We make linear motion units and sell them through dealers to builders of small machines. They ask for a short motor-ready linear slide actuator that drops into a common 60 mm class of mounting pattern.

1. Volume: 3,000 a year, at a middle price, below precision-grade units.
2. Stroke: 210 mm, counted between the end stops, as is usual in this class.
3. Load: 30 kg centred on the table when flat, and 10 kg when upright. Thrust: 341 N.
4. Speed: 700 mm/s. Repeatability: within 0.02 mm either way.
5. Motor: the user fits a NEMA 23 stepper of about 1.2 N m and 1 kg, with a 38.1 mm pilot, holes on a 47.14 mm square and an 8 mm shaft 21 mm long. The coupling is 26 mm across and 26 mm long. Dealers want to change to another motor frame by swapping one part.
6. Machine side: six M5 screws on a 100 x 30 mm grid, table top 33 mm above the mounting face, four M5 threads on a 30 mm square in the table.
7. Room without motor and switches: 420 mm long, 85 mm wide, 65 mm high. The motor end overhangs the machine's pad and may drop 8 mm below the mounting face.
8. Mass: at most 2.8 kg without motor.
9. Sensing: places for three user-fitted slotted switches (home and two limits), adjustable along the travel. Each has two M3 holes 19 mm apart and a 5 mm slot centred 7 mm off its seat. Its beam is 14 mm and its tips 16 mm from the line of holes.
10. Dry indoor use with dust and light chips. Greasing must not need dismantling.
11. We mill, turn and grind in house. Outside firms forge, cast, mould, extrude, press, weld, heat-treat and coat for us, and standard parts come from catalogues.

---

**What the numbers ask**

- Flat: 30 kg puts about 300 N on the table.
- Upright: 10 kg takes 98 N of the 341 N thrust.
- Crash: a loaded table at 700 mm/s carries 0.5 x 30 x 0.7² = 7.4 J into an end stop.

**Turning 1.2 N m into 341 N**

1. *Ball screw, not belt.* A belt on a 24 mm pulley needs 341 x 0.012 = 4.1 N m, over three times what the motor has.
2. *10 mm lead.* Torque is 341 x 0.01 / (2π x 0.9) = 0.60 N m, half the motor's rating. A 20 mm lead needs 1.21 N m and leaves nothing. A 5 mm lead needs 8,400 rpm for 700 mm/s; 10 mm needs 4,200 rpm.
3. *12 mm rolled C7 screw, bought finished.* The brief asks for repeatability, not absolute accuracy, so a ground screw isn't worth its price. With a 10.2 mm root over 353 mm, whirling starts near 15.4 x 5,150 x 0.00254 / (2π x 0.353²) = 257 Hz, or about 15,400 rpm.

**Fitting guide and nut under a 33 mm table**

4. *The base is the rail, and the carriage is the nut.* The alternative is a bed with bought rails and a separate nut. A 6 mm floor, a nut about 24 mm across and 8 mm of table for the M5 threads stack to 38 mm, so it doesn't fit. Here a steel U-section 60 x 23 mm carries a raceway in each wall, and the nut groove is cut in the carriage.
5. *Screw axis 23 mm above the mounting face.* The 57 mm motor plate then drops 5.5 mm below that face, inside the 8 mm allowed. About 2.5 mm of steel stays between nut groove and table top. A lower axis would drop the motor further.
6. *Guide.* Each side has 31 balls of 4 mm, 13 of them in the loaded row. The carriage raceways fall away over their last 5 mm, so I count on ten a side: 300 / (20 x 0.707) = 21 N a ball. That presses the raceway with about 1,100 MPa, against a usual static limit of 4,200 MPa. Gothic arches with 45 degree contacts take load up, down and sideways from one row a side.
7. *Base strength.* Each row pushes its wall outward with 150 N. At the 3 mm floor under the centre trough that gives 150 x 13 / (54 x 3² / 6) = 24 MPa, which is low for C45. The raceways are induction hardened and ground.
8. *Nut.* One circuit of 2.5 turns has 62 balls of 2.381 mm, 41 of them loaded, at about 12 N each under full thrust. Balls selected by size take up the play. Two like acetal mouldings in a slot under the carriage bring them back. The carriage is case-hardened 16MnCr5, since groove and raceways both need a hard skin.

**Holding the screw and the motor**

9. *Fixed at the motor, free at the far end.* A back-to-back pair of 10 x 22 x 6 mm angular contact bearings takes thrust both ways. The 6 mm tail bearing slides in the end block, because 350 mm of screw grows 0.12 mm when it runs 30 K warmer than the base.
10. *M10 x 1 locknut.* Its thread must pass over the 8 mm drive end, which an M8 nut can't do.
11. *Housing and end block cast in A356 by gravity die.* A solid housing blank would weigh about 0.4 kg, and much of it would be cut away for the coupling. At 3,000 a year a permanent die is reasonable. Side windows and an open top give access to coupling and locknut.
12. *Separate motor plate.* It is the one part that changes with the motor frame. It also covers the holes through which a straight key reaches the housing screws.
13. *Dowels.* Two at each end line the bearing seats up with the raceways. M3 screws alone would leave that to their clearance.

**Stops, switches and dirt**

14. *Length.* The carriage is 72 mm over its scraper plates. A 340 mm base leaves 211.3 mm of travel between polyurethane rings round the screw, each standing 26.5 mm out of its seat.
15. *Crash.* Motor, screw and coupling, about 380 g cm² at 440 rad/s, raise the 7.4 J to 11 J. A ring standing out 6.5 mm can be squeezed about 5 mm before metal meets, and at an estimated 500 N/mm absorbs only 6 J. At 26.5 mm it can be squeezed about 25 mm and has 500 x 6.5 / 26.5 = 123 N/mm, so 11 J squeeze it 13.4 mm and push with 1.6 kN. That is half its free length, at which its 2.5 mm wall may fold against the screw. The stiffness is still to be tested, and the ring hardens as it is squeezed, so I allow up to 2.5 kN. The axis lies above the end screws, so each upper M3 then takes about 1.6 kN, or 310 MPa.
16. *Switches beside the base.* There is no room under the table. A 5.5 mm rail on one flank holds three sliding tapped brackets, and a flag reaches over the wall into the switch slots. Its blade is 30 mm wide, so a limit that trips 5 mm before a stop stays tripped through the 25 mm of squeeze. The rail and flag bring the width to 73 mm.
17. *Dirt and grease.* A nitrile wiper at each carriage end seals the screw and both raceways. One nipple feeds the nut and both ball turns at its end. The fixed bearings are sealed for life.

**Cables.** None are supplied. Switch leads stay still and can run along the base.

**Making**

- Base: milled from drawn C45 channel, hardened, ground, blackened.
- Carriage: milled, groove cut on a lathe, case hardened, groove lapped, raceways ground.
- Housing, end block: gravity die cast, machined, painted.
- Motor plate, bearing cover: milled from flat bar.
- Collars, locknut: turned from free-cutting bar.
- End caps, turn guides, nut returns: moulded acetal. Wipers: moulded nitrile.
- Flag, return strap: laser cut, the flag then bent. Scraper plates, switch brackets: stamped.
- Sensor rail: extruded. Retaining wires: bent. Stop rings: sawn from tube.
- Bought: screw, balls, bearings, dowels, circlip, nipple, fasteners.

**Assembly**

1. Load the end caps with balls and turn guides. Fit one, fill the return bores, fit the other.
2. Lay in the loaded rows, hook on the wires, then fit wipers, scraper plates and nipple.
3. Run the screw into the nut, feed the balls, fit the filled return and its strap.
4. Press the dowels into the base and slide in carriage and screw.
5. Slip on the first collar. Fit the housing with its bearings, cover and stop ring, and tighten it with the carriage run up close.
6. Fit the second collar and the locknut, and lock it.
7. Fit the end block, tail bearing and circlip. Tighten with the carriage run up.
8. Fit motor plate, rail, brackets and flag.

For service, the motor goes in with its coupling already tight on its shaft, and the screw's half is tightened through the window. The mounting screws are reached from above by moving the carriage aside.

**Check against the brief**

| Target | Verdict |
|---|---|
| 3,000 a year, middle price | processes suit the volume; not costed, which must be done before release |
| 210 mm stroke | met, 211.3 mm between stops |
| 30 kg flat, 10 kg upright | met on ball load (flat, centred) and on thrust (upright); tipping loads and life to be tested; holding upright without power needs a brake |
| 341 N | met at low speed, 0.60 of 1.2 N m |
| 700 mm/s | whirling met, 4,200 of 15,400 rpm; ball speed not shown, as 12.6 x 4,200 = 52,900 and rolled screws usually end at 50,000 to 70,000, so the nut return must be proved at speed; whole unit to be tested |
| Repeatability 0.02 mm | to be tested |
| Motor, coupling, one-part change | met; coupling bore 30 mm |
| Machine and table holes, 33 mm height | met |
| 420 x 85 x 65 mm, 8 mm drop | met, 418.5 x 73 x 57 mm, 5.5 mm drop |
| 2.8 kg | met by 0.11 kg, 2.69 kg from drawn volumes and bought masses; first unit to be weighed |
| Three adjustable switches | met, though a fitted switch covers its bracket's set screw and must come off to be moved |
| Dust, greasing | greasing met; sealing to be tested |

Of these I accept only the last as a trade-off; the others stay open:

- With the limits set 5 mm before the stops, 201.3 mm is left between trips. The 5 mm stop 30 kg only from about 330 mm/s. From 700 mm/s it takes at least 0.7² / (2 x 341 / 30) = 22 mm, so users must move the limits inward. The buyer must confirm that the 211.3 - 2 x 22 = 167 mm then left between trips will do. A limit set 22 mm before a stop clears again 30 - 22 = 8 mm into the squeeze, so the controller must latch the trip.
- A full-speed crash with 30 kg (7.4 J, plus the energy of the spinning motor) is within what a stop ring absorbs only by estimate. This one can't stay untested, as the end screws could break and let the load run off: before release, the rings must take all of it in a crash test at no more than 2.5 kN.
- A stepper loses torque with speed, so 341 N and 700 mm/s won't come together. Whether this one still drives the load at 4,200 rpm must be worked out from its torque curve, which we need from the buyer.
- The screw runs back: 10 kg upright gives 98 x 0.01 / 2π = 0.16 N m. Upright use needs a motor with a brake, which the brief doesn't name: the buyer must agree to one before the slide is released for it.
- Housing and end block stand above the table, and the stop rings reach its height. A load plate reaching more than about 36 mm from the table's centre along the travel must be raised.

design.py (build123d, millimetres) builds the pieces and their assembly, and ends with product, the parts list, where each made piece names the folder of its shop programs. Its other words: bodies: what moves as one, the first standing still; joins: how the copies of a body hold; joints: a tree, each at 0 in the pose drawn; flexible: thin and springy; stops: copies that meet at the end of a range; couples: gears, screws, belts and cables; order: each copy with the way it comes from, and how far; show: about six seconds of the product at work; stands: false if it is held, hung or bolted down; mounted: what a wall, door or bench holds; carries: the load of its use; yearly: how many are made in a year; spec: the ratings, loads, sizes and flows of such a product; lead: screwed in along its way; tools: tool points with their payload. Part 1 of 2:

FILE: design.py
"""LK2A60-23 ball screw slide: steel U-base, 210 mm stroke, 12 x 10 screw, NEMA 23 motor plate.

Pieces are drawn in the slide's own frame: X along the travel from the base's motor end,
Y across, Z up from the mounting face."""
import functools
import math

from build123d import *


AXIS_Z = 23  # screw and motor, over the mounting face
TABLE_Z = 33
CARRIAGE_X = 170
EDGE = 0.5  # edge breaks and lead-ins
DRAFT = 1
SLOPE = math.tan(math.radians(DRAFT))

# Metric threads: pitch and clearance hole
PITCH = {2.5: 0.45, 3: 0.5, 4: 0.7, 5: 0.8}
CLEAR = {2.5: 2.9, 3: 3.4, 4: 4.5, 5: 5.5}
SUNK_HEAD = {2.5: 5.6, 3: 6.72}  # ISO 10642


def both_sides(*places):
    return [(side * y, z) for y, z in places for side in (1, -1)]


def corners(a, b, middle=0):
    return both_sides((a / 2, middle - b / 2), (a / 2, middle + b / 2))


# Base
BASE_L, BASE_W, BASE_H = 340, 60, 23
LAND_IN, LAND_OUT, RELIEF = 10, 22, 0.5
FOOT_CHAMFER, END_CHAMFER = 1.5, 0.8
TOP_CHAMFER = 4
CHANNEL_W, FLOOR_Z, FLOOR_R = 40, 6, 0.5
TROUGH_W, TROUGH_Z = 18, 3.5
MOUNT_PITCH, MOUNT_ROWS = 100, 30
MOUNT_HOLES = [(BASE_L / 2 + k * MOUNT_PITCH, side * MOUNT_ROWS / 2) for k in (-1, 0, 1) for side in (1, -1)]
MOUNT_CBORE, MOUNT_SEAT_Z = 9.5, 2.5  # for ISO 4762 M5
END_SCREW_Y, END_SCREW_LOW, END_SCREW_HIGH = 25, 4.5, 17.5
END_SCREWS = both_sides((END_SCREW_Y, END_SCREW_LOW), (END_SCREW_Y, END_SCREW_HIGH))
END_THREAD = 7
DOWELS = both_sides((15, 3.25))
DOWEL_D, DOWEL_L, DOWEL_IN = 3, 10, 5
DOWEL_DRILL, DOWEL_PRESS = 2.8, 2.98  # drill and reamer for the base
DOWEL_SLIP, DOWEL_ENTRY = 3.02, 0.3  # reamer for the castings, whose bearing seats the dowels locate; lead-in
DOWEL_ROOM = DOWEL_L - DOWEL_IN + 0.3
DOWEL_CORE = DOWEL_ROOM + 0.7

# Linear guide
GUIDE_BALL, GUIDE_BALLS = 4, 31  # each circuit
ROW_Y, ROW_Z, TURN_R = 19.75, 15, 3.25
TURN_Y = ROW_Y - TURN_R
RETURN_Y = TURN_Y - TURN_R
RETURN_D = 4.3
BALL_FIT = 0.002  # at each contact of guide and nut; balls are chosen by grade to take it up
ARCH_R = 2.1  # flanks of the gothic arch, 0.525 of the ball
RACE_R = GUIDE_BALL / 2 + BALL_FIT  # from a row's centre to each of its four contacts
ARCH_SHIFT = (ARCH_R - RACE_R) / math.sqrt(2)
ENTRY_R, ENTRY_L = 2.4, 0.8  # bell mouth at each end of a raceway, wider than the ball turn and the wiper's lip
CROWN, CROWN_L = 0.02, 5  # the carriage's raceways fall away toward their ends, so that a ball takes its load gradually
BASE_ENTRY = ((ENTRY_R, 0), (GUIDE_BALL / 2 - CROWN, ENTRY_L))
CARRIAGE_ENTRY = ((ENTRY_R, 0), (RACE_R + CROWN, ENTRY_L), (GUIDE_BALL / 2, CROWN_L))
RETURN_ENTRY = 0.3  # chamfer of the return bores
WIRE_D, WIRE_Y, WIRE_BEND = 0.6, 22.35, 1.5
HOOK_Y, HOOK_L = 10.8, 2.7
WIRE_SLOT_W, WIRE_SLOT_Y = 1.2, 23

# Ball screw
SCREW_D, LEAD = 12, 10
NUT_BALL, NUT_BALLS, NUT_TURNS = 2.381, 62, 2.5
BALL_CIRCLE_R, GROOVE_R = 6.3, 1.3  # flanks of the gothic arch
GROOVE_SHIFT = (GROOVE_R - NUT_BALL / 2 - BALL_FIT) / math.sqrt(2)
LEAD_ANGLE = math.atan2(LEAD, 2 * math.pi * BALL_CIRCLE_R)
NUT_BORE = 12.4
DRIVE_D, DRIVE_X = 8, -44  # h7 for the coupling, 3 short of the motor's 21 mm shaft
JOURNAL_D, LOCK_PITCH, LOCK_X = 10, 1, -27
LOCK_RELIEF_D, LOCK_RELIEF_W = 8.5, 2
TAIL_D, TAIL_X = 6, BASE_L + 3
JOURNAL_FIT = 0.005  # under size
CENTRE_DEPTH = 1.8
CLIP_GROOVE_D, CLIP_GROOVE_W, CLIP_T = 5.7, 0.9, 0.7  # DIN 471 6 x 0.7, groove 0.8 H13
CLIP_PLAY = 0.1

# Bearings: bore, outside, width, diameter of the inner ring
FIXED_BEARING = (JOURNAL_D, 22, 6, 13.8)  # 7900
TAIL_BEARING = (TAIL_D, 17, 6, 9.4)  # 606
COVER_W, COVER_H, COVER_T, COVER_R = 34, 28, 3, 3
COVER_SPIGOT_D, COVER_SPIGOT_L, COVER_BORE = 21.9, 1.7, 16
COVER_GAP = 0.7  # under the flange, so that the spigot clamps even the narrowest matched pair of ISO 492
COVER_SCREWS = corners(25, 18)  # about the axis
COVER_THREAD = 8
SEAT_X = COVER_GAP - COVER_SPIGOT_L - 2 * FIXED_BEARING[2]
SHOULDER_BORE = 18
COLLAR_D, COLLAR_BORE, COLLAR_L = 12.7, 10.02, 5  # runs clear inside the stopper, whose bore closes in its seat
COLLAR_EDGE, COLLAR_ENTRY = 0.1, 0.3  # the outer edge leaves the 12.5 abutment of a 7900; lead-in of the bore
SHOULDER_X = COVER_GAP - COVER_SPIGOT_L + COLLAR_L
LOCKNUT_D, LOCKNUT_FLATS, LOCKNUT_L = 18, 16, 7
LOCKNUT_X = SEAT_X - COLLAR_L
STOPPER_D, STOPPER_BORE, STOPPER_L = 20, 15, 28.5  # by estimate long enough for a crash at full speed, still to be tested
STOPPER_SEAT_D, STOPPER_SEAT = 19, 2  # the seat's mouth; a dovetail opens it to the stopper's size

# Motor housing
HOUSING_L, HOUSING_W, HOUSING_H, WALL_H = 59, 59.6, 44, 41.5
FLANGE_X, WALL_X, BOSS_X = -49.5, -14, -17
WINDOW_Z, WINDOW_R = 34.5, 4
NECK_W, NECK_Z, NECK_R = 38, 10, 2
CAST_R, CAST_STOCK = 0.8, 1
EJECTOR_D, EJECTOR_DEPTH = 5.5, 0.2
EJECTORS = [(x, side * 21.5) for x in (-54, -5) for side in (1, -1)]
SPOT_D, SPOT_W, SPOT_Y, SPOT_STOCK = 25, 3, 21.5, 0.2  # flats under the screw heads
COUPLING_BORE = 30  # passes a 26 mm coupling
PLATE_SPIGOT_D, PLATE_SPIGOT_L, PLATE_SPIGOT_PLAY = 34, 2, 0.06
PLATE_SCREWS = corners(36, 32)  # about the axis
PLATE_THREAD, PLATE_DRILL = 6.6, 7.7

# Motor plate
PLATE_W, PLATE_T, PLATE_R = 57, 9, 4
NEMA_SQUARE, NEMA_PILOT, NEMA_DEPTH = 47.14, 38.15, 2.5  # NEMA 23, for its 38.1 pilot
PLATE_CBORE, PLATE_CBORE_DEPTH = 8, 4.5

# End block
BLOCK_T, BLOCK_W, BLOCK_H, BLOCK_R, BLOCK_DRAFT = 10.5, HOUSING_W, 39.5, 2, 2
NOTCH_X, NOTCH_R = 7, 3.4  # a notch for each screw's head
POCKET_D, POCKET_DEPTH = 6, 4  # takes the grease nipple when the stopper is squeezed right down

# Carriage
CARRIAGE_L, CARRIAGE_W, TABLE_W = 54, 39, 37.4
CARRIAGE_Z, STEP_Z = 8, 20
TABLE_HOLES, TABLE_THREAD = corners(30, 30), 8  # M5
PILOT_D, PILOT_L, PILOT_PLAY = 16, 1, 0.2
CAP_SCREWS, CAP_THREAD = both_sides((15, 22.5), (6, 12)), 4  # M2.5

# Nut return
PICKUP_X, PICKUP_DROP = NUT_TURNS * LEAD / 2, 3.5  # the balls leave the groove along its tangent
LEG_X = PICKUP_X + PICKUP_DROP * math.tan(LEAD_ANGLE)
LEG_U = math.hypot(LEG_X, BALL_CIRCLE_R)
DIAGONAL = -math.degrees(math.atan2(BALL_CIRCLE_R, LEG_X))
RETURN_SLOT_W, RETURN_SLOT_Z, RETURN_PLAY = 6, 14, 0.2
TUBE_D, TUBE_Z, TUBE_BEND = 2.7, 11, 3.5
FINGER_R, FINGER_Z = 1, 20
FINGER_ANGLE = 45  # round the screw, from the pick-up to the finger's middle, where it lies true to the groove
MOUTH_R, MOUTH_ANGLE = 1.6, 60  # a cone leads the balls from the return into the nut's groove
MOUTH_L = MOUTH_R / math.tan(math.radians(MOUTH_ANGLE / 2))
MOUTHS = [(side * PICKUP_X, -side * BALL_CIRCLE_R, AXIS_Z) for side in (1, -1)]
PEG_D, PEG_L, PEG_PRESS = 1.4, 1.2, 0.04  # each half has a peg, and a hole for the other's
PEG_U, PEG_Z = LEG_U + 1, 9.7
STRAP_PITCH, STRAP_W, STRAP_ANGLE, STRAP_THREAD = 16, 7, 27, 5
STRAP_SCREWS = [(side * STRAP_PITCH / 2 * math.cos(math.radians(STRAP_ANGLE)), side * STRAP_PITCH / 2 * math.sin(math.radians(STRAP_ANGLE))) for side in (1, -1)]
SHEET_T = 1  # strap, scraper plates and flag

# End caps and scrapers
CAP_T, CAP_LOW, CAP_TOP, CAP_CORNER, CAP_R, CAP_BORE = 7, 8.5, 32, 2, 1, 12.8
TONGUE_R, TONGUE_X = 1.75, 3
GUIDE_R, GUIDE_L, GUIDE_PLAY = 2.1, 8, 0.1
NIPPLE_AT, NIPPLE_CORE = (14.5, 28.5), 2.4  # M3
CAP_CORES = {4: both_sides((9, 28), (10, 21.8)) + [(0, 12.5), (-NIPPLE_AT[0], NIPPLE_AT[1])],
             3: both_sides((7.5, 16.6)), 2.4: both_sides((10.3, 11))}  # diameters and places of the cored pockets
CAP_CORE_DEPTH = 5
GREASE_W, GREASE_DEPTH = 1.5, 0.8
WIRE_GROOVE_W, WIRE_GROOVE_DEPTH = 0.8, 0.6
BOSS_D, BOSS_H, BOSS_HOLE = 4.6, 1, 4.8  # the scraper plate seats on these, through holes in the wiper
WIPER_T, WIPER_BORE, WIPER_LIP_R = 1.15, 11.8, 2.15  # free sizes: squeezed 13% by the plate, and its lips by 0.1 and 0.15
TOOTH_T, TOOTH_R = 0.4, 11  # the wiper's tooth in the ball groove
SCRAPER_BORE, LIP_LAND = 14.2, 0.4
CARRIAGE_END = CARRIAGE_L / 2 + CAP_T + BOSS_H + SHEET_T

# Sensor rail, brackets and flag
RAIL_W, RAIL_H, RAIL_Z, RAIL_SLOT = 8, 5.5, 12.5, 4.2
RAIL_WALL, RAIL_FLOOR, RAIL_LIP, RAIL_R = 1, 2, 1, 0.4
RAIL_SCREWS, RAIL_ACCESS = (70, 270), 5.9
RAIL_THREAD, RAIL_SUNK = 5, 0.1  # the heads lie under the slot's floor, so the brackets slide over them
BRACKET_L, BRACKET_W, BRACKET_T, BRACKET_R = 26, 5.5, 2, 1
# The buyer's switches are T-shaped slotted ones of the EE-SX672 kind. Each lies on the rail's face, fork upward, on two M3 screws into a bracket.
SENSOR_PITCH, SENSOR_SLOT_Y = 19, 7  # its holes; the middle of its 5 mm slot, from the rail's face
SENSOR_BEAM_Z, SENSOR_TOP_Z = RAIL_Z + 14, RAIL_Z + 16  # its jaws end 4.5 under the table
HOME_X, LIMIT_LEAD = 86, 5  # as delivered, a limit trips this far before its stopper
FLAG_L, FLAG_FOOT_Z, FLAG_SHOULDER_Z = 49, 23, 29.5  # its foot
FLAG_W, FLAG_BEND = 30, 1  # its blade keeps the beam dark from the trip to the end of the stopper's squeeze
FLAG_Y, FLAG_TOP_Z, FLAG_TIP_Z = BASE_W / 2 + RAIL_H + SENSOR_SLOT_Y, SENSOR_TOP_Z + 3.5, SENSOR_BEAM_Z - 4.5
FLAG_SCREWS_X, FLAG_SCREW_Z, FLAG_THREAD = (-21, 21), 26.5, 5  # a straight key passes beside the blade

# Standard parts
TIP_D, TIP_L, TIP_OUT = 1.4, 1.5, 0.7  # brass tip of the lock screw
NIPPLE_THREAD = 8

# Travel from the drawn place to each stopper: 210 mm of stroke and 1.3 mm to spare.
# As on all slides of this class, the stroke counts between the stoppers; the user sets the limits inside it, to suit load and speed.
TRAVEL = (COVER_GAP + COVER_T + STOPPER_L - STOPPER_SEAT + CARRIAGE_END - CARRIAGE_X, BASE_L - STOPPER_L + STOPPER_SEAT - CARRIAGE_END - CARRIAGE_X)
BRACKETS_X = (CARRIAGE_X + TRAVEL[0] - FLAG_W / 2 + LIMIT_LEAD, HOME_X, CARRIAGE_X + TRAVEL[1] + FLAG_W / 2 - LIMIT_LEAD)

UP = (Align.CENTER, Align.CENTER, Align.MIN)
DOWN = (Align.CENTER, Align.CENTER, Align.MAX)


def face_x(x, way=1):
    """A face across the travel at x that looks along way; its own x and y are way * Y and Z."""
    return Plane((x, 0, 0), x_dir=(0, way, 0), z_dir=(way, 0, 0))


def face_y(y):
    """The face on the sensor side at -y; its own x and y are X and Z."""
    return Plane.XZ.offset(y)


def about_axis(places):
    return [(y, AXIS_Z + z) for y, z in places]


def drill_depth(d, thread):
    """Depth at full diameter of the hole under a thread of that length."""
    return thread + 3 * PITCH[d]


@functools.cache
def blind_hole(d, thread, core=None, depth=None):
    """A blind hole down from z = 0: d across for the thread's length, then the core and the drill's point."""
    core, depth = core or d - PITCH[d], depth or drill_depth(d, thread)
    point = core / 2 / math.tan(math.radians(59))
    with BuildPart() as hole:
        with BuildSketch(Plane.XZ):
            Polygon(*dict.fromkeys([(0, 0), (0, -depth - point), (core / 2, -depth), (core / 2, -thread), (d / 2, -thread), (d / 2, 0)]), align=None)
        revolve(axis=Axis.Z)
    return hole.part


@functools.cache
def lead_in(d, size=EDGE):
    """The chamfer at the mouth of a bore that runs down from z = 0."""
    with BuildPart() as cone:
        Cone(d / 2, d / 2 + size, size, align=DOWN)
    return cone.part


@functools.cache
def raceway_entry(profile):
    """The run-in of a raceway, from radii and depths under z = 0."""
    with BuildPart() as entry:
        with BuildSketch(Plane.XZ):
            Polygon((0, 0), (0, -profile[-1][1]), *((r, -depth) for r, depth in reversed(profile)), align=None)
        revolve(axis=Axis.Z)
    return entry.part


@functools.cache
def stopper_seat():
    """Down from z = 0; the stopper swells behind its narrow mouth."""
    with BuildPart() as seat:
        Cone(STOPPER_D / 2, STOPPER_SEAT_D / 2, STOPPER_SEAT, align=DOWN)
        add(lead_in(STOPPER_SEAT_D))
    return seat.part


@functools.cache
def dowel_hole():
    """In a casting: reamed to just past the dowel, which can't then creep out of the base."""
    with BuildPart() as hole:
        add(blind_hole(DOWEL_SLIP, DOWEL_ROOM, DOWEL_DRILL, DOWEL_CORE))
        add(lead_in(DOWEL_SLIP, DOWEL_ENTRY))
    return hole.part


@functools.cache
def gothic_arch():
    """The room of a guide ball between its two raceways: four arcs, which it touches at 45 degrees."""
    with BuildSketch() as arch:
        Rectangle(3 * ARCH_R, 3 * ARCH_R)
        for centre in corners(2 * ARCH_SHIFT, 2 * ARCH_SHIFT):
            with Locations(centre):
                Circle(ARCH_R, mode=Mode.INTERSECT)
    return arch.sketch


@functools.cache
def groove_turn(side):
    """One right-handed turn of the ball groove about Z, from the x axis: side 1 in the screw, -1 in the nut.
    A ball touches both flanks of each at 45 degrees, so it takes thrust both ways without backlash."""
    with BuildPart() as turn:
        with BuildLine() as path:
            Helix(LEAD, LEAD, BALL_CIRCLE_R)
        with BuildSketch(Plane((BALL_CIRCLE_R, 0, 0), x_dir=(1, 0, 0), z_dir=(0, math.cos(LEAD_ANGLE), math.sin(LEAD_ANGLE)))):
            for flank, mode in ((1, Mode.ADD), (-1, Mode.INTERSECT)):
                with Locations((side * GROOVE_SHIFT, flank * GROOVE_SHIFT)):
                    Circle(GROOVE_R, mode=mode)
        sweep(path=path.line, is_frenet=True)
    return turn.part


def make_base():
    half, inside = BASE_W / 2, CHANNEL_W / 2
    with BuildPart() as base:
        with BuildSketch(Plane.YZ) as section:
            Polygon((0, RELIEF), (LAND_IN, RELIEF), (LAND_IN, 0), (LAND_OUT, 0), (LAND_OUT, RELIEF), (half - FOOT_CHAMFER, RELIEF),
                    (half, RELIEF + FOOT_CHAMFER), (half, BASE_H - TOP_CHAMFER), (half - TOP_CHAMFER, BASE_H), (inside + EDGE, BASE_H),
                    (inside, BASE_H - EDGE), (inside, FLOOR_Z), (TROUGH_W / 2, FLOOR_Z), (TROUGH_W / 2, TROUGH_Z), (0, TROUGH_Z), align=None)
            fillet([section.vertices().sort_by_distance(root)[0] for root in ((inside, FLOOR_Z), (TROUGH_W / 2, TROUGH_Z))], FLOOR_R)
            mirror(about=Plane.YZ)
            with Locations(*both_sides((ROW_Y, ROW_Z))):
                add(gothic_arch(), mode=Mode.SUBTRACT)
            with Locations((0, ROW_Z)):
                Rectangle(2 * WIRE_SLOT_Y, WIRE_SLOT_W, mode=Mode.SUBTRACT)  # room for the retaining wires
        extrude(amount=BASE_L)
        with BuildSketch(Plane.XZ):
            with Locations((0, 0), (BASE_L, 0)):
                RegularPolygon(END_CHAMFER, 4)
        extrude(amount=BASE_W, both=True, mode=Mode.SUBTRACT)
        with BuildSketch(Plane.XY.offset(FLOOR_Z + FLOOR_R)):
            with Locations((BASE_L / 2, 0)), GridLocations(BASE_L, CHANNEL_W, 2, 2):
                RegularPolygon(EDGE, 4)  # lead-in for the carriage
        extrude(amount=BASE_H, mode=Mode.SUBTRACT)
        with Locations(Plane.XY.offset(FLOOR_Z)), Locations(*MOUNT_HOLES):
            CounterBoreHole(CLEAR[5] / 2, MOUNT_CBORE / 2, FLOOR_Z - MOUNT_SEAT_Z, FLOOR_Z)
        with Locations(face_x(0, -1), face_x(BASE_L)):
            with Locations(*both_sides((ROW_Y, ROW_Z))):
                add(raceway_entry(BASE_ENTRY), mode=Mode.SUBTRACT)
            with Locations(*END_SCREWS):
                add(blind_hole(3, END_THREAD), mode=Mode.SUBTRACT)
            with Locations(*DOWELS):
                add(blind_hole(DOWEL_PRESS, DOWEL_IN, DOWEL_PRESS, DOWEL_IN), mode=Mode.SUBTRACT)
        with Locations(face_y(half)), Locations(*[(x, RAIL_Z) for x in RAIL_SCREWS]):
            add(blind_hole(2.5, RAIL_THREAD), mode=Mode.SUBTRACT)
    return base.part


@functools.cache
def housing_bay():
    """The coupling's room, open at the top, as the upper die forms it."""
    top = HOUSING_H + 1
    with BuildPart() as bay:
        with BuildSketch(Plane.YZ):
            Polygon((NECK_W / 2 + NECK_Z * SLOPE, NECK_Z), (NECK_W / 2 + top * SLOPE, top), (-NECK_W / 2 - top * SLOPE, top), (-NECK_W / 2 - NECK_Z * SLOPE, NECK_Z), align=None)
            with Locations((0, AXIS_Z)):
                Circle(COUPLING_BORE / 2 + EDGE)
        extrude(amount=-HOUSING_L)
        with BuildSketch(Plane.XZ):
            Polygon((FLANGE_X, top), (FLANGE_X + top * SLOPE, 0), (BOSS_X - top * SLOPE, 0), (BOSS_X, top), align=None)
        extrude(amount=HOUSING_W, both=True, mode=Mode.INTERSECT)
    return bay.part


@functools.cache
def housing_window():
    """One side window, open at the bottom, as the lower die forms it."""
    lean, wall = WINDOW_Z * SLOPE, WALL_X - SPOT_STOCK
    with BuildPart() as window:
        with BuildSketch(Plane.XY) as plan:
            Polygon((FLANGE_X, NECK_W / 2), (wall, NECK_W / 2), (wall, HOUSING_W), (FLANGE_X, HOUSING_W), align=None)
            fillet(plan.vertices().group_by(Axis.Y)[0].sort_by(Axis.X)[-1], NECK_R)
        extrude(amount=WINDOW_Z, taper=DRAFT)
        with BuildSketch(Plane.XZ) as side:
            Polygon((FLANGE_X, 0), (wall, 0), (wall - lean, WINDOW_Z), (FLANGE_X + lean, WINDOW_Z), align=None)
            fillet(side.vertices().group_by(Axis.Y)[-1], WINDOW_R)
        extrude(amount=HOUSING_W, both=True, mode=Mode.INTERSECT)
    return window.part


@functools.cache
def housing_casting():
    """The housing as it leaves the die, with stock on both ends; the die parts at WALL_H."""
    half, lean = HOUSING_W / 2, (WALL_H - RELIEF) * SLOPE
    near, far = CAST_STOCK, -HOUSING_L - CAST_STOCK
    with BuildPart() as casting:
        with BuildSketch(Plane.YZ) as section:
            Polygon((half - lean, RELIEF), (half, WALL_H), (half, HOUSING_H), (-half, HOUSING_H), (-half, WALL_H), (lean - half, RELIEF), align=None)
            fillet(section.vertices().group_by(Axis.Y)[0] + section.vertices().group_by(Axis.Y)[-1], CAST_R)
        extrude(amount=2 * HOUSING_L, both=True)
        with BuildSketch(Plane.XZ):
            Polygon((far, RELIEF), (near, RELIEF), (near + lean, WALL_H), (WALL_X, WALL_H), (WALL_X - EDGE, HOUSING_H), (far - lean, HOUSING_H), (far - lean, WALL_H), align=None)
        extrude(amount=HOUSING_W, both=True, mode=Mode.INTERSECT)
        add(housing_bay(), mode=Mode.SUBTRACT)
        add(housing_window(), mode=Mode.SUBTRACT)
        mirror(housing_window(), about=Plane.XZ, mode=Mode.SUBTRACT)
        with Locations(Plane.XY.offset(RELIEF)), Locations(*EJECTORS):
            Cylinder(EJECTOR_D / 2, EJECTOR_DEPTH, align=UP, mode=Mode.SUBTRACT)
    return casting.part


def make_motor_housing():
    flange = FLANGE_X + HOUSING_L + 1
    with BuildPart() as housing:
        add(housing_casting())
        split(bisect_by=face_x(0, -1))
        split(bisect_by=face_x(-HOUSING_L))
        with Locations(face_x(0)):
            with Locations((0, AXIS_Z)):
                CounterBoreHole(SHOULDER_BORE / 2, FIXED_BEARING[1] / 2, -SEAT_X, 1 - BOSS_X)
                add(lead_in(FIXED_BEARING[1]), mode=Mode.SUBTRACT)
            with Locations(*END_SCREWS):
                Hole(CLEAR[3] / 2, 1 - WALL_X)
            with Locations(*DOWELS):
                add(dowel_hole(), mode=Mode.SUBTRACT)
            with Locations(*about_axis(COVER_SCREWS)):
                add(blind_hole(3, COVER_THREAD), mode=Mode.SUBTRACT)
        with BuildSketch(face_x(WALL_X, -1)):
            with Locations(*both_sides((SPOT_Y + SPOT_D / 2, 0))):
                SlotCenterToCenter(2 * END_SCREW_HIGH, SPOT_D, rotation=90)
        extrude(amount=SPOT_W, mode=Mode.SUBTRACT)
        with Locations(face_x(-HOUSING_L, -1)):
            with Locations((0, AXIS_Z)):
                CounterBoreHole(COUPLING_BORE / 2, PLATE_SPIGOT_D / 2, PLATE_SPIGOT_L + EDGE, flange)
                add(lead_in(PLATE_SPIGOT_D), mode=Mode.SUBTRACT)
            with Locations(*END_SCREWS):
                Hole(CLEAR[3] / 2, flange)  # a straight key reaches the housing's screws
            with Locations(*about_axis(PLATE_SCREWS)):
                add(blind_hole(4, PLATE_THREAD, depth=PLATE_DRILL), mode=Mode.SUBTRACT)
    return housing.part


def make_motor_plate():
    """Z runs from the housing toward the motor."""
    with BuildPart() as plate:
        with BuildSketch():
            RectangleRounded(PLATE_W, PLATE_W, PLATE_R)
        extrude(amount=PLATE_T)
        chamfer(plate.edges().filter_by(Plane.XY), EDGE)
        Cylinder((PLATE_SPIGOT_D - PLATE_SPIGOT_PLAY) / 2, PLATE_SPIGOT_L, align=DOWN)
        chamfer(plate.edges().sort_by(Axis.Z)[0], EDGE)
        with Locations((0, 0, PLATE_T)):
            CounterBoreHole(COUPLING_BORE / 2, NEMA_PILOT / 2, NEMA_DEPTH)
            add(lead_in(NEMA_PILOT), mode=Mode.SUBTRACT)
            with GridLocations(NEMA_SQUARE, NEMA_SQUARE, 2, 2):
                Hole(4 / 2)
            with Locations(*PLATE_SCREWS):
                CounterBoreHole(CLEAR[4] / 2, PLATE_CBORE / 2, PLATE_CBORE_DEPTH)
    return plate.part


@functools.cache
def block_casting():
    """The end block as it leaves the die, with stock on the face toward the base."""
    notch = BLOCK_W - 2 * (END_SCREW_Y - NOTCH_R)
    with BuildPart() as casting:
        with BuildSketch(face_x(-CAST_STOCK)):
            with Locations((0, (RELIEF + BLOCK_H) / 2)):
                RectangleRounded(BLOCK_W, BLOCK_H - RELIEF, BLOCK_R)
        extrude(amount=BLOCK_T + CAST_STOCK, taper=BLOCK_DRAFT)
        fillet(casting.edges().group_by(Axis.X)[-1], CAST_R)
        with BuildSketch(face_x(NOTCH_X)):
            with Locations(*both_sides((BLOCK_W / 2, 0))):
                RectangleRounded(notch, 2 * (END_SCREW_LOW + NOTCH_R), NOTCH_R)
            with Locations(*both_sides((BLOCK_W / 2, END_SCREW_HIGH))):
                SlotOverall(notch, 2 * NOTCH_R)
        extrude(amount=BLOCK_T - NOTCH_X, taper=-BLOCK_DRAFT, mode=Mode.SUBTRACT)
    return casting.part


def make_end_block():
    with BuildPart() as block:
        add(block_casting())
        split(bisect_by=face_x(0))
        with Locations(face_x(0, -1)):
            with Locations((0, AXIS_Z)):
                Hole(TAIL_BEARING[1] / 2)
                add(stopper_seat(), mode=Mode.SUBTRACT)
            with Locations(*END_SCREWS):
                Hole(CLEAR[3] / 2)
            with Locations(*DOWELS):
                add(dowel_hole(), mode=Mode.SUBTRACT)
        with Locations(face_x(0)), Locations(NIPPLE_AT):
            Cylinder(POCKET_D / 2, POCKET_DEPTH, align=UP, mode=Mode.SUBTRACT)
        with Locations(face_x(BLOCK_T)), Locations((0, AXIS_Z)):
            add(lead_in(TAIL_BEARING[1]), mode=Mode.SUBTRACT)
    return block.part


def screw_profile():
    """Radius and place along the screw, from the drive end to the tail."""
    drive, journal, tail = ((d - 2 * JOURNAL_FIT) / 2 for d in (DRIVE_D, JOURNAL_D, TAIL_D))
    clip, end, relief = TAIL_X + TAIL_BEARING[2] + CLIP_PLAY, BASE_L + BLOCK_T, LOCK_RELIEF_D / 2
    return [(drive - EDGE, DRIVE_X), (drive, DRIVE_X + EDGE), (drive, LOCK_X), (relief, LOCK_X), (JOURNAL_D / 2, LOCK_X + JOURNAL_D / 2 - relief),
            (JOURNAL_D / 2, LOCKNUT_X), (relief, LOCKNUT_X), (relief, LOCKNUT_X + LOCK_RELIEF_W), (journal - EDGE, LOCKNUT_X + LOCK_RELIEF_W),
            (journal, LOCKNUT_X + LOCK_RELIEF_W + EDGE), (journal, SHOULDER_X), (SCREW_D / 2, SHOULDER_X), (SCREW_D / 2, TAIL_X - 2), (SCREW_D / 2 - 2, TAIL_X),
            (tail, TAIL_X), (tail, clip + CLIP_T - CLIP_GROOVE_W), (CLIP_GROOVE_D / 2, clip + CLIP_T - CLIP_GROOVE_W), (CLIP_GROOVE_D / 2, clip + CLIP_T), (tail, clip + CLIP_T),
            (tail, end - 0.3), (tail - 0.3, end)]


def make_ball_screw():
    """Rolled C7 shaft, bought hardened, straightened and with its ends machined; along Z, which is the slide's X"""
    profile = screw_profile()
    start, end, centre = profile[0][1], profile[-1][1], CENTRE_DEPTH * math.tan(math.radians(30))
    first = (CARRIAGE_X - LEAD / 4) % LEAD - LEAD
    with BuildPart() as screw:
        with BuildSketch(Plane.XZ):
            Polygon((0, start + CENTRE_DEPTH), (centre, start), *profile, (centre, end), (0, end - CENTRE_DEPTH), align=None)
        revolve(axis=Axis.Z)
        for k in range(BASE_L // LEAD + 1):
            with Locations((0, 0, first + k * LEAD)):
                add(groove_turn(1), mode=Mode.SUBTRACT)
    return screw.part


def make_carriage():
    """Guide block and ball nut in one. After hardening, the raceways are ground and the nut's groove is lapped to size."""
    ends = (face_x(CARRIAGE_L / 2), face_x(-CARRIAGE_L / 2, -1))
    underside = Plane((0, 0, CARRIAGE_Z), x_dir=(1, 0, 0), z_dir=(0, 0, -1))
    with BuildPart() as carriage:
        with BuildSketch(Plane.YZ) as section:
            Polygon((0, CARRIAGE_Z), (CARRIAGE_W / 2, CARRIAGE_Z), (CARRIAGE_W / 2, STEP_Z), (TABLE_W / 2, STEP_Z), (TABLE_W / 2, TABLE_Z), (0, TABLE_Z), align=None)
            mirror(about=Plane.YZ)
            chamfer([v for v in section.vertices() if abs(v.X) > 1 and abs(v.Y - STEP_Z) > 1], EDGE)
            with Locations(*both_sides((ROW_Y, ROW_Z))):
                add(gothic_arch(), mode=Mode.SUBTRACT)
            with Locations(*both_sides((RETURN_Y, ROW_Z))):
                Circle(RETURN_D / 2, mode=Mode.SUBTRACT)
            with Locations((0, AXIS_Z)):
                Circle(NUT_BORE / 2, mode=Mode.SUBTRACT)
        extrude(amount=CARRIAGE_L / 2, both=True)
        with Locations(*ends):
            with Locations((0, AXIS_Z)):
                Cylinder(PILOT_D / 2, PILOT_L + EDGE, align=DOWN, mode=Mode.SUBTRACT)
            with Locations(*CAP_SCREWS):
                add(blind_hole(2.5, CAP_THREAD), mode=Mode.SUBTRACT)
            with Locations(*both_sides((ROW_Y, ROW_Z))):
                add(raceway_entry(CARRIAGE_ENTRY), mode=Mode.SUBTRACT)
            with Locations(*both_sides((RETURN_Y, ROW_Z))):
                add(lead_in(RETURN_D, RETURN_ENTRY), mode=Mode.SUBTRACT)
        for k in range(-3, 4):
            with Locations(face_x((k - 1 / 4) * LEAD)), Locations((0, AXIS_Z)):
                add(groove_turn(-1), mode=Mode.SUBTRACT)
        with BuildSketch(Plane.XY.offset(CARRIAGE_Z)):
            SlotCenterToCenter(2 * LEG_U, RETURN_SLOT_W, rotation=DIAGONAL)
        extrude(amount=RETURN_SLOT_Z - CARRIAGE_Z, mode=Mode.SUBTRACT)
        with Locations((LEG_X, -BALL_CIRCLE_R, CARRIAGE_Z), (-LEG_X, BALL_CIRCLE_R, CARRIAGE_Z)):
            Cylinder(RETURN_SLOT_W / 2, AXIS_Z - CARRIAGE_Z, align=UP, mode=Mode.SUBTRACT)
        with Locations(*MOUTHS):
            Cone(MOUTH_R, 0, MOUTH_L, align=UP, mode=Mode.SUBTRACT)
        with Locations(underside), Locations(*[(x, -y) for x, y in STRAP_SCREWS]):
            add(blind_hole(2.5, STRAP_THREAD), mode=Mode.SUBTRACT)
        with Locations(Plane.XY.offset(TABLE_Z)), Locations(*TABLE_HOLES):
            add(blind_hole(5, TABLE_THREAD), mode=Mode.SUBTRACT)
        with Locations(face_y(TABLE_W / 2)), Locations(*[(x, FLAG_SCREW_Z) for x in FLAG_SCREWS_X]):
            add(blind_hole(3, FLAG_THREAD), mode=Mode.SUBTRACT)
    return carriage.part


@functools.cache
def return_channel():
    """The balls' way through the nut return, whose X runs along the slot."""
    top, bend = AXIS_Z - PICKUP_DROP, TUBE_Z + TUBE_BEND
    with BuildPart() as channel:
        with BuildLine(Plane.XZ) as path:
            FilletPolyline((-LEG_U, top), (-LEG_U, TUBE_Z), (LEG_U, TUBE_Z), (LEG_U, top), radius=TUBE_BEND)
        with BuildSketch(Plane.XY.offset(top)):
            with Locations((-LEG_U, 0)):
                Circle(TUBE_D / 2)
        sweep(path=path.line)
        for side in (1, -1):
            mouth = Vector(side * PICKUP_X, -side * BALL_CIRCLE_R, AXIS_Z).rotate(Axis.Z, -DIAGONAL)
            for centre in ((side * LEG_U, 0, top), mouth):
                with BuildSketch(Plane(centre)):
                    Circle(TUBE_D / 2)
            loft()
    return channel.part


@functools.cache
def return_relief():
    """The screw's room in the nut return, less the finger that lifts the balls out of the groove."""
    bend = BALL_CIRCLE_R / math.cos(LEAD_ANGLE) ** 2
    with BuildPart() as relief:
        with Locations(Pos(PICKUP_X + LEAD * FINGER_ANGLE / 360, 0, AXIS_Z) * Rot(FINGER_ANGLE, 0, 0)):
            with Locations((0, bend - BALL_CIRCLE_R, 0)), Locations(Rot(0, 90 - math.degrees(LEAD_ANGLE), 0)):
                Torus(bend, FINGER_R)
        finger = split(bisect_by=Plane.XY.offset(FINGER_Z), keep=Keep.BOTTOM)
        with Locations(face_x(0)), Locations((0, AXIS_Z)):
            Cylinder(NUT_BORE / 2, CARRIAGE_L, mode=Mode.REPLACE)
        add(finger, mode=Mode.SUBTRACT)
    return relief.part.rotate(Axis.Z, -DIAGONAL)


@functools.cache
def return_peg():
    with BuildPart() as peg:
        with Locations(face_y(0)), Locations((PEG_U, PEG_Z)):
            Cylinder(PEG_D / 2, PEG_L, align=UP)
        chamfer(peg.edges().sort_by(Axis.Y)[0], 0.3)
    return peg.part


@functools.cache
def return_peg_hole():
    with BuildPart() as hole:
        with Locations(face_y(0)), Locations((-PEG_U, PEG_Z)):
            Cylinder((PEG_D - PEG_PRESS) / 2, PEG_L + 0.1, align=DOWN)
    return hole.part


def make_nut_return():
    """One of two like halves of the ball return"""
    width = RETURN_SLOT_W - RETURN_PLAY
    with BuildPart() as half:
        with BuildSketch(Plane.XY.offset(CARRIAGE_Z)):
            SlotCenterToCenter(2 * LEG_U, width)
        extrude(amount=RETURN_SLOT_Z - CARRIAGE_Z)
        with Locations((LEG_U, 0, CARRIAGE_Z), (-LEG_U, 0, CARRIAGE_Z)):
            Cylinder(width / 2, AXIS_Z - CARRIAGE_Z, align=UP)
        split(bisect_by=Plane.XZ, keep=Keep.BOTTOM)
        add(return_channel(), mode=Mode.SUBTRACT)
        add(return_relief(), mode=Mode.SUBTRACT)
        add(return_peg())
        add(return_peg_hole(), mode=Mode.SUBTRACT)
    return half.part


def make_return_strap():
    """Holds the nut return in its slot"""
    with BuildPart() as strap:
        with BuildSketch():
            SlotCenterToCenter(STRAP_PITCH, STRAP_W)
            with GridLocations(STRAP_PITCH, 0, 2, 1):
                Circle(CLEAR[2.5] / 2, mode=Mode.SUBTRACT)
        extrude(amount=SHEET_T)
    return strap.part


def cap_corners():
    side = [(CARRIAGE_W / 2, CAP_LOW), (CARRIAGE_W / 2, CAP_TOP - CAP_CORNER), (CARRIAGE_W / 2 - CAP_CORNER, CAP_TOP)]
    return side + [(-y, z) for y, z in reversed(side)]


@functools.cache
def cap_outline():
    with BuildSketch() as outline:
        Polygon(*cap_corners(), align=None)
        fillet(outline.vertices(), CAP_R)
    return outline.sketch


@functools.cache
def ball_turns():
    """The two ball turns of an end cap, with the seats of their guides and the cut-back of the tongues."""
    with BuildPart() as turns:
        with BuildSketch(Plane.YZ):
            with Locations((TURN_Y, ROW_Z)):
                SlotCenterToCenter(2 * TURN_R, RETURN_D)
                Rectangle(2 * (GUIDE_R + GUIDE_PLAY), GUIDE_L + 2 * GUIDE_PLAY)
            split(bisect_by=Plane.YZ.offset(TURN_Y), keep=Keep.BOTTOM)
        revolve(axis=Axis((0, TURN_Y, 0), (0, 0, 1)), revolution_arc=180)
        with Locations((0, CARRIAGE_W / 2 - EDGE, ROW_Z)):
            Box(TONGUE_X, 2 * RETURN_D, 2 * TONGUE_R + 0.1, align=(Align.MIN, Align.MIN, Align.CENTER))
        mirror(about=Plane.XZ)
    return turns.part


@functools.cache
def grease_ways():
    """Grooves in the cap's inner face, from the nipple to the screw and on to both ball turns."""
    with BuildPart() as ways:
        with BuildSketch(face_x(GREASE_DEPTH)):
            for end in (NIPPLE_AT, *both_sides((RETURN_Y, ROW_Z))):
                SlotCenterPoint(((end[0]) / 2, (end[1] + AXIS_Z) / 2), end, GREASE_W)
        extrude(amount=-GREASE_DEPTH - PILOT_L)
    return ways.part


@functools.cache
def cap_bore():
    with BuildPart() as bore:
        with Locations(face_x(CAP_T)), Locations((0, AXIS_Z)):
            Cone(CAP_BORE / 2, CAP_BORE / 2 + CAP_T * SLOPE, CAP_T + PILOT_L, align=DOWN)
    return bore.part


@functools.cache
def cap_moulding():
    """The end cap as it leaves the mould; X runs outward from the carriage's end."""
    floor, top, under = CAP_T - WIRE_GROOVE_DEPTH, CAP_T + BOSS_H, (HOOK_Y + WIRE_GROOVE_W / 2, WIRE_Y - WIRE_D / 2)
    with BuildPart() as cap:
        with BuildSketch(Plane.YZ):
            add(cap_outline())
        extrude(amount=CAP_T, taper=DRAFT)
        with Locations(face_x(0)), Locations(*both_sides((ROW_Y, ROW_Z))):
            Cone(TONGUE_R, TONGUE_R - CAP_T * SLOPE, CAP_T, align=UP)  # tongues that scoop the balls out of the raceways
        with Locations(face_x(0, -1)), Locations((0, AXIS_Z)):
            Cone((PILOT_D - PILOT_PLAY) / 2, (PILOT_D - PILOT_PLAY) / 2 - 0.2, PILOT_L, align=UP)
        add(cap_bore(), mode=Mode.SUBTRACT)
        with Locations(face_x(CAP_T)), Locations(*CAP_SCREWS, NIPPLE_AT):
            Cone(BOSS_D / 2, BOSS_D / 2 - BOSS_H * SLOPE, BOSS_H, align=UP)
        for d, places in ((CLEAR[2.5], CAP_SCREWS), (NIPPLE_CORE, [NIPPLE_AT])):
            with Locations(face_x(top)), Locations(*places):
                Cone(d / 2 - top * SLOPE, d / 2, top, align=DOWN, mode=Mode.SUBTRACT)
        with Locations(face_x(CAP_T)):
            for d, places in CAP_CORES.items():
                with Locations(*places):
                    Cone(d / 2 - CAP_CORE_DEPTH * SLOPE, d / 2, CAP_CORE_DEPTH, align=DOWN, mode=Mode.SUBTRACT)
        add(ball_turns(), mode=Mode.SUBTRACT)
        add(grease_ways(), mode=Mode.SUBTRACT)
        with BuildSketch(Plane.XY.offset(ROW_Z)):  # grooves for the wires, with a hole for each hook
            with Locations((floor - HOOK_L, HOOK_Y - WIRE_GROOVE_W / 2)):
                Rectangle(CAP_T, WIRE_Y, align=(Align.MIN, Align.MIN))
            with Locations((0, sum(under) / 2)):
                RectangleRounded(2 * floor, under[1] - under[0], WIRE_BEND - WIRE_D / 2, mode=Mode.SUBTRACT)
            mirror(about=Plane.XZ)
        extrude(amount=WIRE_GROOVE_W / 2, both=True, mode=Mode.SUBTRACT)
    return cap.part


def make_end_cap():
    """Turns both rows of guide balls"""
    with BuildPart() as cap:
        add(cap_moulding())
        with Locations(face_x(CAP_T + BOSS_H)), Locations(NIPPLE_AT):
            Hole(3 / 2)
    return cap.part


def make_turn_guide():
    """The inner wall of a ball turn"""
    with BuildPart() as guide:
        with BuildSketch(Plane.YZ):
            Rectangle(GUIDE_R, GUIDE_L, align=(Align.MAX, Align.CENTER))
            with Locations((-TURN_R, 0)):
                Circle(RETURN_D / 2, mode=Mode.SUBTRACT)
        revolve(axis=Axis.Z, revolution_arc=180)
    return guide.part


WIRE_X = CARRIAGE_L / 2 + CAP_T - WIRE_GROOVE_DEPTH + WIRE_D / 2


def make_retaining_wire():
    """Keeps a row of balls in the carriage; one end hooks into the near cap, and the other is sprung into the far one"""
    with BuildPart() as wire:
        with BuildLine() as path:
            FilletPolyline((HOOK_L - WIRE_X, HOOK_Y), (-WIRE_X, HOOK_Y), (-WIRE_X, WIRE_Y), (WIRE_X, WIRE_Y), (WIRE_X, HOOK_Y), (WIRE_X - HOOK_L, HOOK_Y), radius=WIRE_BEND)
        with BuildSketch(Plane((HOOK_L - WIRE_X, HOOK_Y, 0), z_dir=(-1, 0, 0))):
            Circle(WIRE_D / 2)
        sweep(path=path.line)
    return wire.part


def scraper_holes():
    """Centre and diameter of each hole in the scraper plate."""
    return [((0, AXIS_Z), SCRAPER_BORE), (NIPPLE_AT, CLEAR[3]), *((place, CLEAR[2.5]) for place in CAP_SCREWS)]


def make_wiper():
    """Wipes the screw, its groove and both raceways"""
    groove_angle = 360 * ((CARRIAGE_L / 2 + CAP_T + TOOTH_T / 2) / LEAD + 1 / 4)
    with BuildPart() as wiper:
        with BuildSketch():
            add(cap_outline())
            with Locations(*both_sides((ROW_Y, ROW_Z))):
                Circle(WIPER_LIP_R)
            with Locations((0, ROW_Z)):
                Rectangle(2 * WIRE_SLOT_Y, WIRE_SLOT_W)
            with Locations(*CAP_SCREWS, NIPPLE_AT):
                Circle(BOSS_HOLE / 2, mode=Mode.SUBTRACT)
        extrude(amount=WIPER_T)
        with Locations((0, AXIS_Z, WIPER_T)):
            Cone(SCRAPER_BORE / 2 - 0.1, WIPER_BORE / 2 + LIP_LAND, SHEET_T, align=UP)  # lip on the screw
            Hole(WIPER_BORE / 2)
        with BuildSketch(), Locations((0, AXIS_Z)):
            Circle(SCRAPER_BORE / 2)
            with PolarLocations(TOOTH_R - BALL_CIRCLE_R + NUT_BALL / 2, 1, groove_angle + 180):
                Circle(TOOTH_R, mode=Mode.SUBTRACT)
        extrude(amount=TOOTH_T)
        with BuildSketch(Plane.XY.offset(WIPER_T)):
            with Locations(*both_sides((ROW_Y, ROW_Z))):
                Circle(WIPER_LIP_R)
                Circle(WIPER_LIP_R - 2 * LIP_LAND, mode=Mode.SUBTRACT)
            Rectangle(2 * ROW_Y, 2 * CAP_TOP, mode=Mode.SUBTRACT)
        extrude(amount=SHEET_T)  # lips in the raceways
    return wiper.part


def make_scraper_plate():
    """Backs the wiper and meets the stopper"""
    with BuildPart() as plate:
        with BuildSketch():
            add(cap_outline())
            for place, d in scraper_holes():
                with Locations(place):
                    Circle(d / 2, mode=Mode.SUBTRACT)
        extrude(amount=SHEET_T)
    return plate.part


def make_flag():
    """Reaches over the wall and the rail, and hangs its blade in the slots of the switches"""
    foot, blade = TABLE_W / 2, FLAG_Y + SHEET_T / 2
    outer, inner = [(-foot, FLAG_TOP_Z), (-blade, FLAG_TOP_Z)], [(SHEET_T - blade, FLAG_TOP_Z - SHEET_T), (-foot - SHEET_T, FLAG_TOP_Z - SHEET_T)]
    with BuildPart() as flag:
        with BuildSketch(Plane.YZ) as section:
            Polygon((-foot, FLAG_FOOT_Z), *outer, (-blade, FLAG_TIP_Z), (SHEET_T - blade, FLAG_TIP_Z), *inner, (-foot - SHEET_T, FLAG_FOOT_Z), align=None)
            for bends, radius in ((outer, FLAG_BEND + SHEET_T), (inner, FLAG_BEND)):
                fillet([section.vertices().sort_by_distance(corner)[0] for corner in bends], radius)
        extrude(amount=FLAG_W / 2, both=True)
        with BuildSketch(face_y(foot)), Locations((0, FLAG_FOOT_Z)):
            Rectangle(FLAG_L, FLAG_SHOULDER_Z - FLAG_FOOT_Z, align=(Align.CENTER, Align.MIN))
        extrude(amount=SHEET_T)
        with Locations(face_y(foot + SHEET_T)), Locations(*[(x, FLAG_SCREW_Z) for x in FLAG_SCREWS_X]):
            Hole(CLEAR[3] / 2, SHEET_T)
    return flag.part


def make_bearing_cover():
    """Clamps the fixed bearings' outer rings; Z runs from the housing into the channel"""
    with BuildPart() as cover:
        with BuildSketch():
            RectangleRounded(COVER_W, COVER_H, COVER_R)
        extrude(amount=COVER_T)
        Cylinder(COVER_SPIGOT_D / 2, COVER_SPIGOT_L, align=DOWN)
        chamfer(cover.edges().sort_by(Axis.Z)[0], 0.3)
        with Locations((0, 0, COVER_T)):
            Hole(COVER_BORE / 2)
            add(stopper_seat(), mode=Mode.SUBTRACT)
            with Locations(*COVER_SCREWS):
                CounterSinkHole(CLEAR[3] / 2, SUNK_HEAD[3] / 2, None, 90)
    return cover.part


def make_collar():
    """Bears on an inner ring"""
    with BuildPart() as collar:
        with BuildSketch():
            Circle(COLLAR_D / 2)
            Circle(COLLAR_BORE / 2, mode=Mode.SUBTRACT)
        extrude(amount=COLLAR_L)
        chamfer(collar.edges().filter_by(GeomType.CIRCLE).group_by(SortBy.RADIUS)[0], COLLAR_ENTRY)
        chamfer(collar.edges().filter_by(GeomType.CIRCLE).group_by(SortBy.RADIUS)[-1], COLLAR_EDGE)
    return collar.part


def make_locknut():
    """M10 x 1, with spanner flats and a set screw"""
    with BuildPart() as nut:
        Cylinder(LOCKNUT_D / 2, LOCKNUT_L, align=UP)
        chamfer(nut.edges().filter_by(GeomType.CIRCLE), EDGE)
        Box(2 * LOCKNUT_D, LOCKNUT_FLATS, LOCKNUT_L, align=UP, mode=Mode.INTERSECT)
        Hole(JOURNAL_D / 2)
        with Locations(Plane((LOCKNUT_D / 2, 0, LOCKNUT_L / 2), z_dir=(1, 0, 0))):
            Hole(3 / 2, LOCKNUT_D / 2)
    return nut.part


def make_stopper():
    """Polyurethane ring round the screw"""
    with BuildPart() as stopper:
        with BuildSketch():
            Circle(STOPPER_D / 2)
            Circle(STOPPER_BORE / 2, mode=Mode.SUBTRACT)
        extrude(amount=STOPPER_L)
    return stopper.part


@functools.cache
def rail_section():
    with BuildSketch() as section:
        Rectangle(RAIL_W, RAIL_H, align=(Align.CENTER, Align.MIN))
        with Locations((0, RAIL_FLOOR)):
            Rectangle(RAIL_W - 2 * RAIL_WALL, RAIL_H - RAIL_FLOOR - RAIL_LIP, align=(Align.CENTER, Align.MIN), mode=Mode.SUBTRACT)
            Rectangle(RAIL_SLOT, RAIL_H, align=(Align.CENTER, Align.MIN), mode=Mode.SUBTRACT)
        fillet(section.vertices(), RAIL_R)
    return section.sketch


def make_sensor_rail():
    """Along X; Z runs away from the base's flank."""
    with BuildPart() as rail:
        with BuildSketch(Plane.YZ):
            add(rail_section())
        extrude(amount=BASE_L)
        with Locations(*[(x, 0, RAIL_FLOOR) for x in RAIL_SCREWS]):
            Cylinder(RAIL_ACCESS / 2, RAIL_H, align=UP, mode=Mode.SUBTRACT)
            CounterSinkHole(CLEAR[2.5] / 2, SUNK_HEAD[2.5] / 2 + RAIL_SUNK, RAIL_H, 90)
    return rail.part


def make_sensor_bracket():
    """Slides the whole length of the rail, and a set screw jams it under the lips. Its outer holes take the switch's screws"""
    with BuildPart() as bracket:
        with BuildSketch():
            RectangleRounded(BRACKET_L, BRACKET_W, BRACKET_R)
            with GridLocations(SENSOR_PITCH / 2, 0, 3, 1):
                Circle(3 / 2, mode=Mode.SUBTRACT)
        extrude(amount=BRACKET_T)
    return bracket.part


# Bought parts

def hex_socket(top, key, depth):
    with BuildPart() as socket:
        with BuildSketch(Plane.XY.offset(top)):
            RegularPolygon(key / 2, 6, major_radius=False)
        extrude(amount=-depth)
    return socket.part


def shank(d, length):
    tip = 0.12 * d
    return [(0, -length), (d / 2 - tip, -length), (d / 2, tip - length)]

def make_cap_screw(d, length):
    """ISO 4762"""
    head, key = {3: (5.5, 2.5), 4: (7, 3)}[d]
    with BuildPart() as screw:
        with BuildSketch(Plane.XZ):
            Polygon(*shank(d, length), (d / 2, 0), (head / 2, 0), (head / 2, 0.9 * d), (head / 2 - 0.1 * d, d), (0, d), align=None)
        revolve(axis=Axis.Z)
        add(hex_socket(d, key, 0.55 * d), mode=Mode.SUBTRACT)
    return screw.part


def make_button_screw(d, length):
    """ISO 7380"""
    head, high, key = {2.5: (4.7, 1.4, 1.5), 3: (5.7, 1.65, 2)}[d]
    with BuildPart() as screw:
        with BuildSketch(Plane.XZ):
            with BuildLine():
                Polyline((0.7 * key, high), (0, high), *shank(d, length), (d / 2, 0), (head / 2, 0), (head / 2, 0.15 * high))
                RadiusArc((head / 2, 0.15 * high), (0.7 * key, high), -head / 2)
            make_face()
        revolve(axis=Axis.Z)
        add(hex_socket(high, key, 0.7 * high), mode=Mode.SUBTRACT)
    return screw.part


def make_sunk_screw(d, length):
    """ISO 10642"""
    head, key = SUNK_HEAD[d], {2.5: 1.5, 3: 2}[d]
    with BuildPart() as screw:
        with BuildSketch(Plane.XZ):
            Polygon(*shank(d, length), (d / 2, (d - head) / 2), (head / 2, 0), (0, 0), align=None)
        revolve(axis=Axis.Z)
        add(hex_socket(0, key, 0.4 * d), mode=Mode.SUBTRACT)
    return screw.part


def make_bracket_screw():
    """ISO 4026 M3 x 3"""
    with BuildPart() as screw:
        with BuildSketch(Plane.XZ):
            Polygon(*shank(3, 3), (3 / 2, 0), (0, 0), align=None)
        revolve(axis=Axis.Z)
        add(hex_socket(0, 1.5, 1.2), mode=Mode.SUBTRACT)
    return screw.part


def make_lock_screw():
    """Set screw M3 x 4, without its brass tip, whose end is the origin."""
    with BuildPart() as screw:
        with Locations((0, 0, TIP_OUT)):
            Cylinder(3 / 2, 4 - TIP_OUT, align=UP)
            chamfer(screw.edges().filter_by(GeomType.CIRCLE), 0.3)
            Cylinder(TIP_D / 2, TIP_L - TIP_OUT, align=UP, mode=Mode.SUBTRACT)
        add(hex_socket(4, 1.5, 1.2), mode=Mode.SUBTRACT)
    return screw.part


def make_lock_screw_tip():
    with BuildPart() as tip:
        Cylinder(TIP_D / 2, TIP_L, align=UP)
    return tip.part


def make_dowel():
    """ISO 8734"""
    with BuildPart() as dowel:
        Cylinder(DOWEL_D / 2, DOWEL_L, align=UP)
        chamfer(dowel.edges().filter_by(GeomType.CIRCLE), 0.25)
    return dowel.part


def make_ball(d):
    with BuildPart() as ball:
        Sphere(d / 2)
    return ball.part


def make_inner_ring(bore, outside, width, ring):
    with BuildPart() as inner:
        Cylinder(ring / 2, width, align=UP)
        Hole(bore / 2)
    return inner.part


def make_outer_ring(bore, outside, width, ring):
    """With the balls and cage."""
    with BuildPart() as outer:
        Cylinder(outside / 2, width, align=UP)
        chamfer(outer.edges().filter_by(GeomType.CIRCLE), 0.3)
        Hole(ring / 2 + 0.05)
        with Locations((0, 0, 0), (0, 0, width)):
            Cylinder((outside - (outside - bore) / 4) / 2, 0.6, mode=Mode.SUBTRACT)
    return outer.part


def make_circlip():
    """DIN 471 6 x 0.7, as it sits in its groove."""
    inner, back, lug, lug_w, gap, eye = CLIP_GROOVE_D / 2, 1.3, 2.7, 2.4, 1.5, 1.2
    across = (gap + lug_w) / 2
    with BuildPart() as clip:
        with BuildSketch():
            with Locations((0, 0.2 * back)):
                Circle(inner + 0.8 * back)
            with Locations(*both_sides((across, -0.6 * inner))):
                Rectangle(lug_w, inner + lug, align=(Align.CENTER, Align.MAX))
            Circle(inner + lug, mode=Mode.INTERSECT)
            Circle(inner, mode=Mode.SUBTRACT)
            Rectangle(gap, inner + 2 * lug, align=(Align.CENTER, Align.MAX), mode=Mode.SUBTRACT)
            with Locations(*both_sides((across, -math.sqrt((inner + lug - eye) ** 2 - across**2)))):
                Circle(eye / 2, mode=Mode.SUBTRACT)
        extrude(amount=CLIP_T)
    return clip.part


def make_grease_nipple():
    """M3 ball-headed nipple, 5 across flats, with a long thread; it enters the end block's pocket only when the stopper is squeezed right down"""
    with BuildPart() as nipple:
        with BuildSketch():
            RegularPolygon(5 / 2, 6, major_radius=False)
        extrude(amount=1.2)
        Cylinder(3 / 2, NIPPLE_THREAD, align=DOWN)
        Cylinder(2.4 / 2, 3, align=UP)
        with Locations((0, 0, 2.9)):
            Sphere(1.6)
        Hole(1 / 2)
    return nipple.part


# Ball circuits

def strung(legs, count, d):
    """Centres of count balls of diameter d, evenly round a circuit of legs (length, radius of bend or None, point at a fraction)."""
    rooms = [length * (d / 2 / r / math.asin(d / 2 / r) if r else 1) for length, r, _ in legs]
    centres = []
    for k in range(count):
        run, leg = (k + 0.5) * sum(rooms) / count, 0
        while run > rooms[leg]:
            run, leg = run - rooms[leg], leg + 1
        centres.append((leg, Vector(legs[leg][2](run / rooms[leg]))))
    return centres


def straight(a, b):
    return (Vector(b) - Vector(a)).length, None, lambda t: Vector(a) * (1 - t) + Vector(b) * t


def bend(centre, first, second, angle):
    """From centre + first, turning toward centre + second."""
    r, turn = Vector(first).length, math.radians(angle)
    return r * turn, r, lambda t: Vector(centre) + Vector(first) * math.cos(t * turn) + Vector(second) * math.sin(t * turn)


def guide_circuit(side):
    """Legs: 0 the loaded row, 1 the far turn, 2 the return bore, 3 the near turn."""
    x, row, turn, back = CARRIAGE_L / 2, side * ROW_Y, side * TURN_Y, side * RETURN_Y
    return strung([straight((-x, row, ROW_Z), (x, row, ROW_Z)), bend((x, turn, ROW_Z), (0, row - turn, 0), (TURN_R, 0, 0), 180),
                   straight((x, back, ROW_Z), (-x, back, ROW_Z)), bend((-x, turn, ROW_Z), (0, turn - row, 0), (-TURN_R, 0, 0), 180)], GUIDE_BALLS, GUIDE_BALL)


def nut_circuit():
    """Leg 0 is the helix; the others lie in the return."""
    def helix(t):
        x = PICKUP_X * (2 * t - 1)
        angle = 2 * math.pi * (x / LEAD + 1 / 4)
        return x, BALL_CIRCLE_R * math.cos(angle), AXIS_Z + BALL_CIRCLE_R * math.sin(angle)

    along = Vector(LEG_X, -BALL_CIRCLE_R, 0) / LEG_U
    out, down = along * TUBE_BEND, Vector(0, 0, -TUBE_BEND)
    top, low, inner = AXIS_Z - PICKUP_DROP, TUBE_Z + TUBE_BEND, LEG_U - TUBE_BEND

    def at(u, z):
        return along * u + Vector(0, 0, z)

    return strung([(NUT_TURNS * LEAD / math.sin(LEAD_ANGLE), BALL_CIRCLE_R, helix), straight(helix(1), at(LEG_U, top)), straight(at(LEG_U, top), at(LEG_U, low)),
                   bend(at(inner, low), out, down, 90), straight(at(inner, TUBE_Z), at(-inner, TUBE_Z)), bend(at(-inner, low), down, -out, 90),
                   straight(at(-LEG_U, low), at(-LEG_U, top)), straight(at(-LEG_U, top), helix(0))], NUT_BALLS, NUT_BALL)


GUIDE_CENTRES = guide_circuit(1) + guide_circuit(-1)
NUT_CENTRES = nut_circuit()

# Places

ON_FLANK = Pos(0, 0, BASE_W / 2) * Rot(-90, 0, 0)
ON_CARRIAGE = ON_FLANK * Pos(CARRIAGE_X, 0, 0)
ON_RAIL = ON_FLANK * Pos(0, 0, RAIL_Z) * face_y(BASE_W / 2).location
CAP_PLACES = [ON_CARRIAGE * Rot(0, 0, turn) * Pos(CARRIAGE_L / 2, 0, 0) for turn in (0, 180)]
SCRAPER_FACES = [place * face_x(CAP_T + BOSS_H + SHEET_T).location for place in CAP_PLACES]


def across(x, way, y=0, z=AXIS_Z):
    """A piece whose Z runs along the travel, in the direction way."""
    return ON_FLANK * Pos(0, y, z) * face_x(x, way).location


if __name__ == "__main__":
    guide_ball, nut_ball, dowel, collar, stopper = make_ball(GUIDE_BALL), make_ball(NUT_BALL), make_dowel(), make_collar(), make_stopper()
    nut_return, end_cap, turn_guide, wire, wiper, scraper = make_nut_return(), make_end_cap(), make_turn_guide(), make_retaining_wire(), make_wiper(), make_scraper_plate()
    inner_ring, outer_ring, bracket, bracket_screw = make_inner_ring(*FIXED_BEARING), make_outer_ring(*FIXED_BEARING), make_sensor_bracket(), make_bracket_screw()
    housing_screw, block_screw, plate_screw, cover_screw = make_cap_screw(3, 20), make_cap_screw(3, 12), make_cap_screw(4, 10), make_sunk_screw(3, 10)
    cap_screw, small_screw, short_screw, rail_screw = make_button_screw(2.5, 12), make_button_screw(2.5, 5), make_button_screw(3, 5), make_sunk_screw(2.5, 6)
    fixed_x = (SEAT_X, SEAT_X + FIXED_BEARING[2])
    in_locknut = across(LOCKNUT_X - LOCKNUT_L, 1) * Rot(0, 0, 90)
    on_thread = in_locknut * Pos(JOURNAL_D / 2, 0, LOCKNUT_L / 2) * Rot(0, 90, 0)
    assembly = Compound(children=[
        ON_FLANK * make_base(),  # Base-1
        *[across(x, way, y, z) * dowel for x, way in ((DOWEL_IN, -1), (BASE_L - DOWEL_IN, 1)) for y, z in DOWELS],  # Dowel
        ON_FLANK * make_motor_housing(),  # Motor housing-1
        *[across(WALL_X, -1, y, z) * housing_screw for y, z in END_SCREWS],  # Housing screw
        across(-HOUSING_L, -1) * make_motor_plate(),  # Motor plate-1
        *[across(PLATE_CBORE_DEPTH - PLATE_T - HOUSING_L, -1, y, z) * plate_screw for y, z in about_axis(PLATE_SCREWS)],  # Plate screw
        *[across(x, 1) * outer_ring for x in fixed_x],  # Fixed bearing outer ring
        *[across(x, 1) * inner_ring for x in fixed_x],  # Fixed bearing inner ring
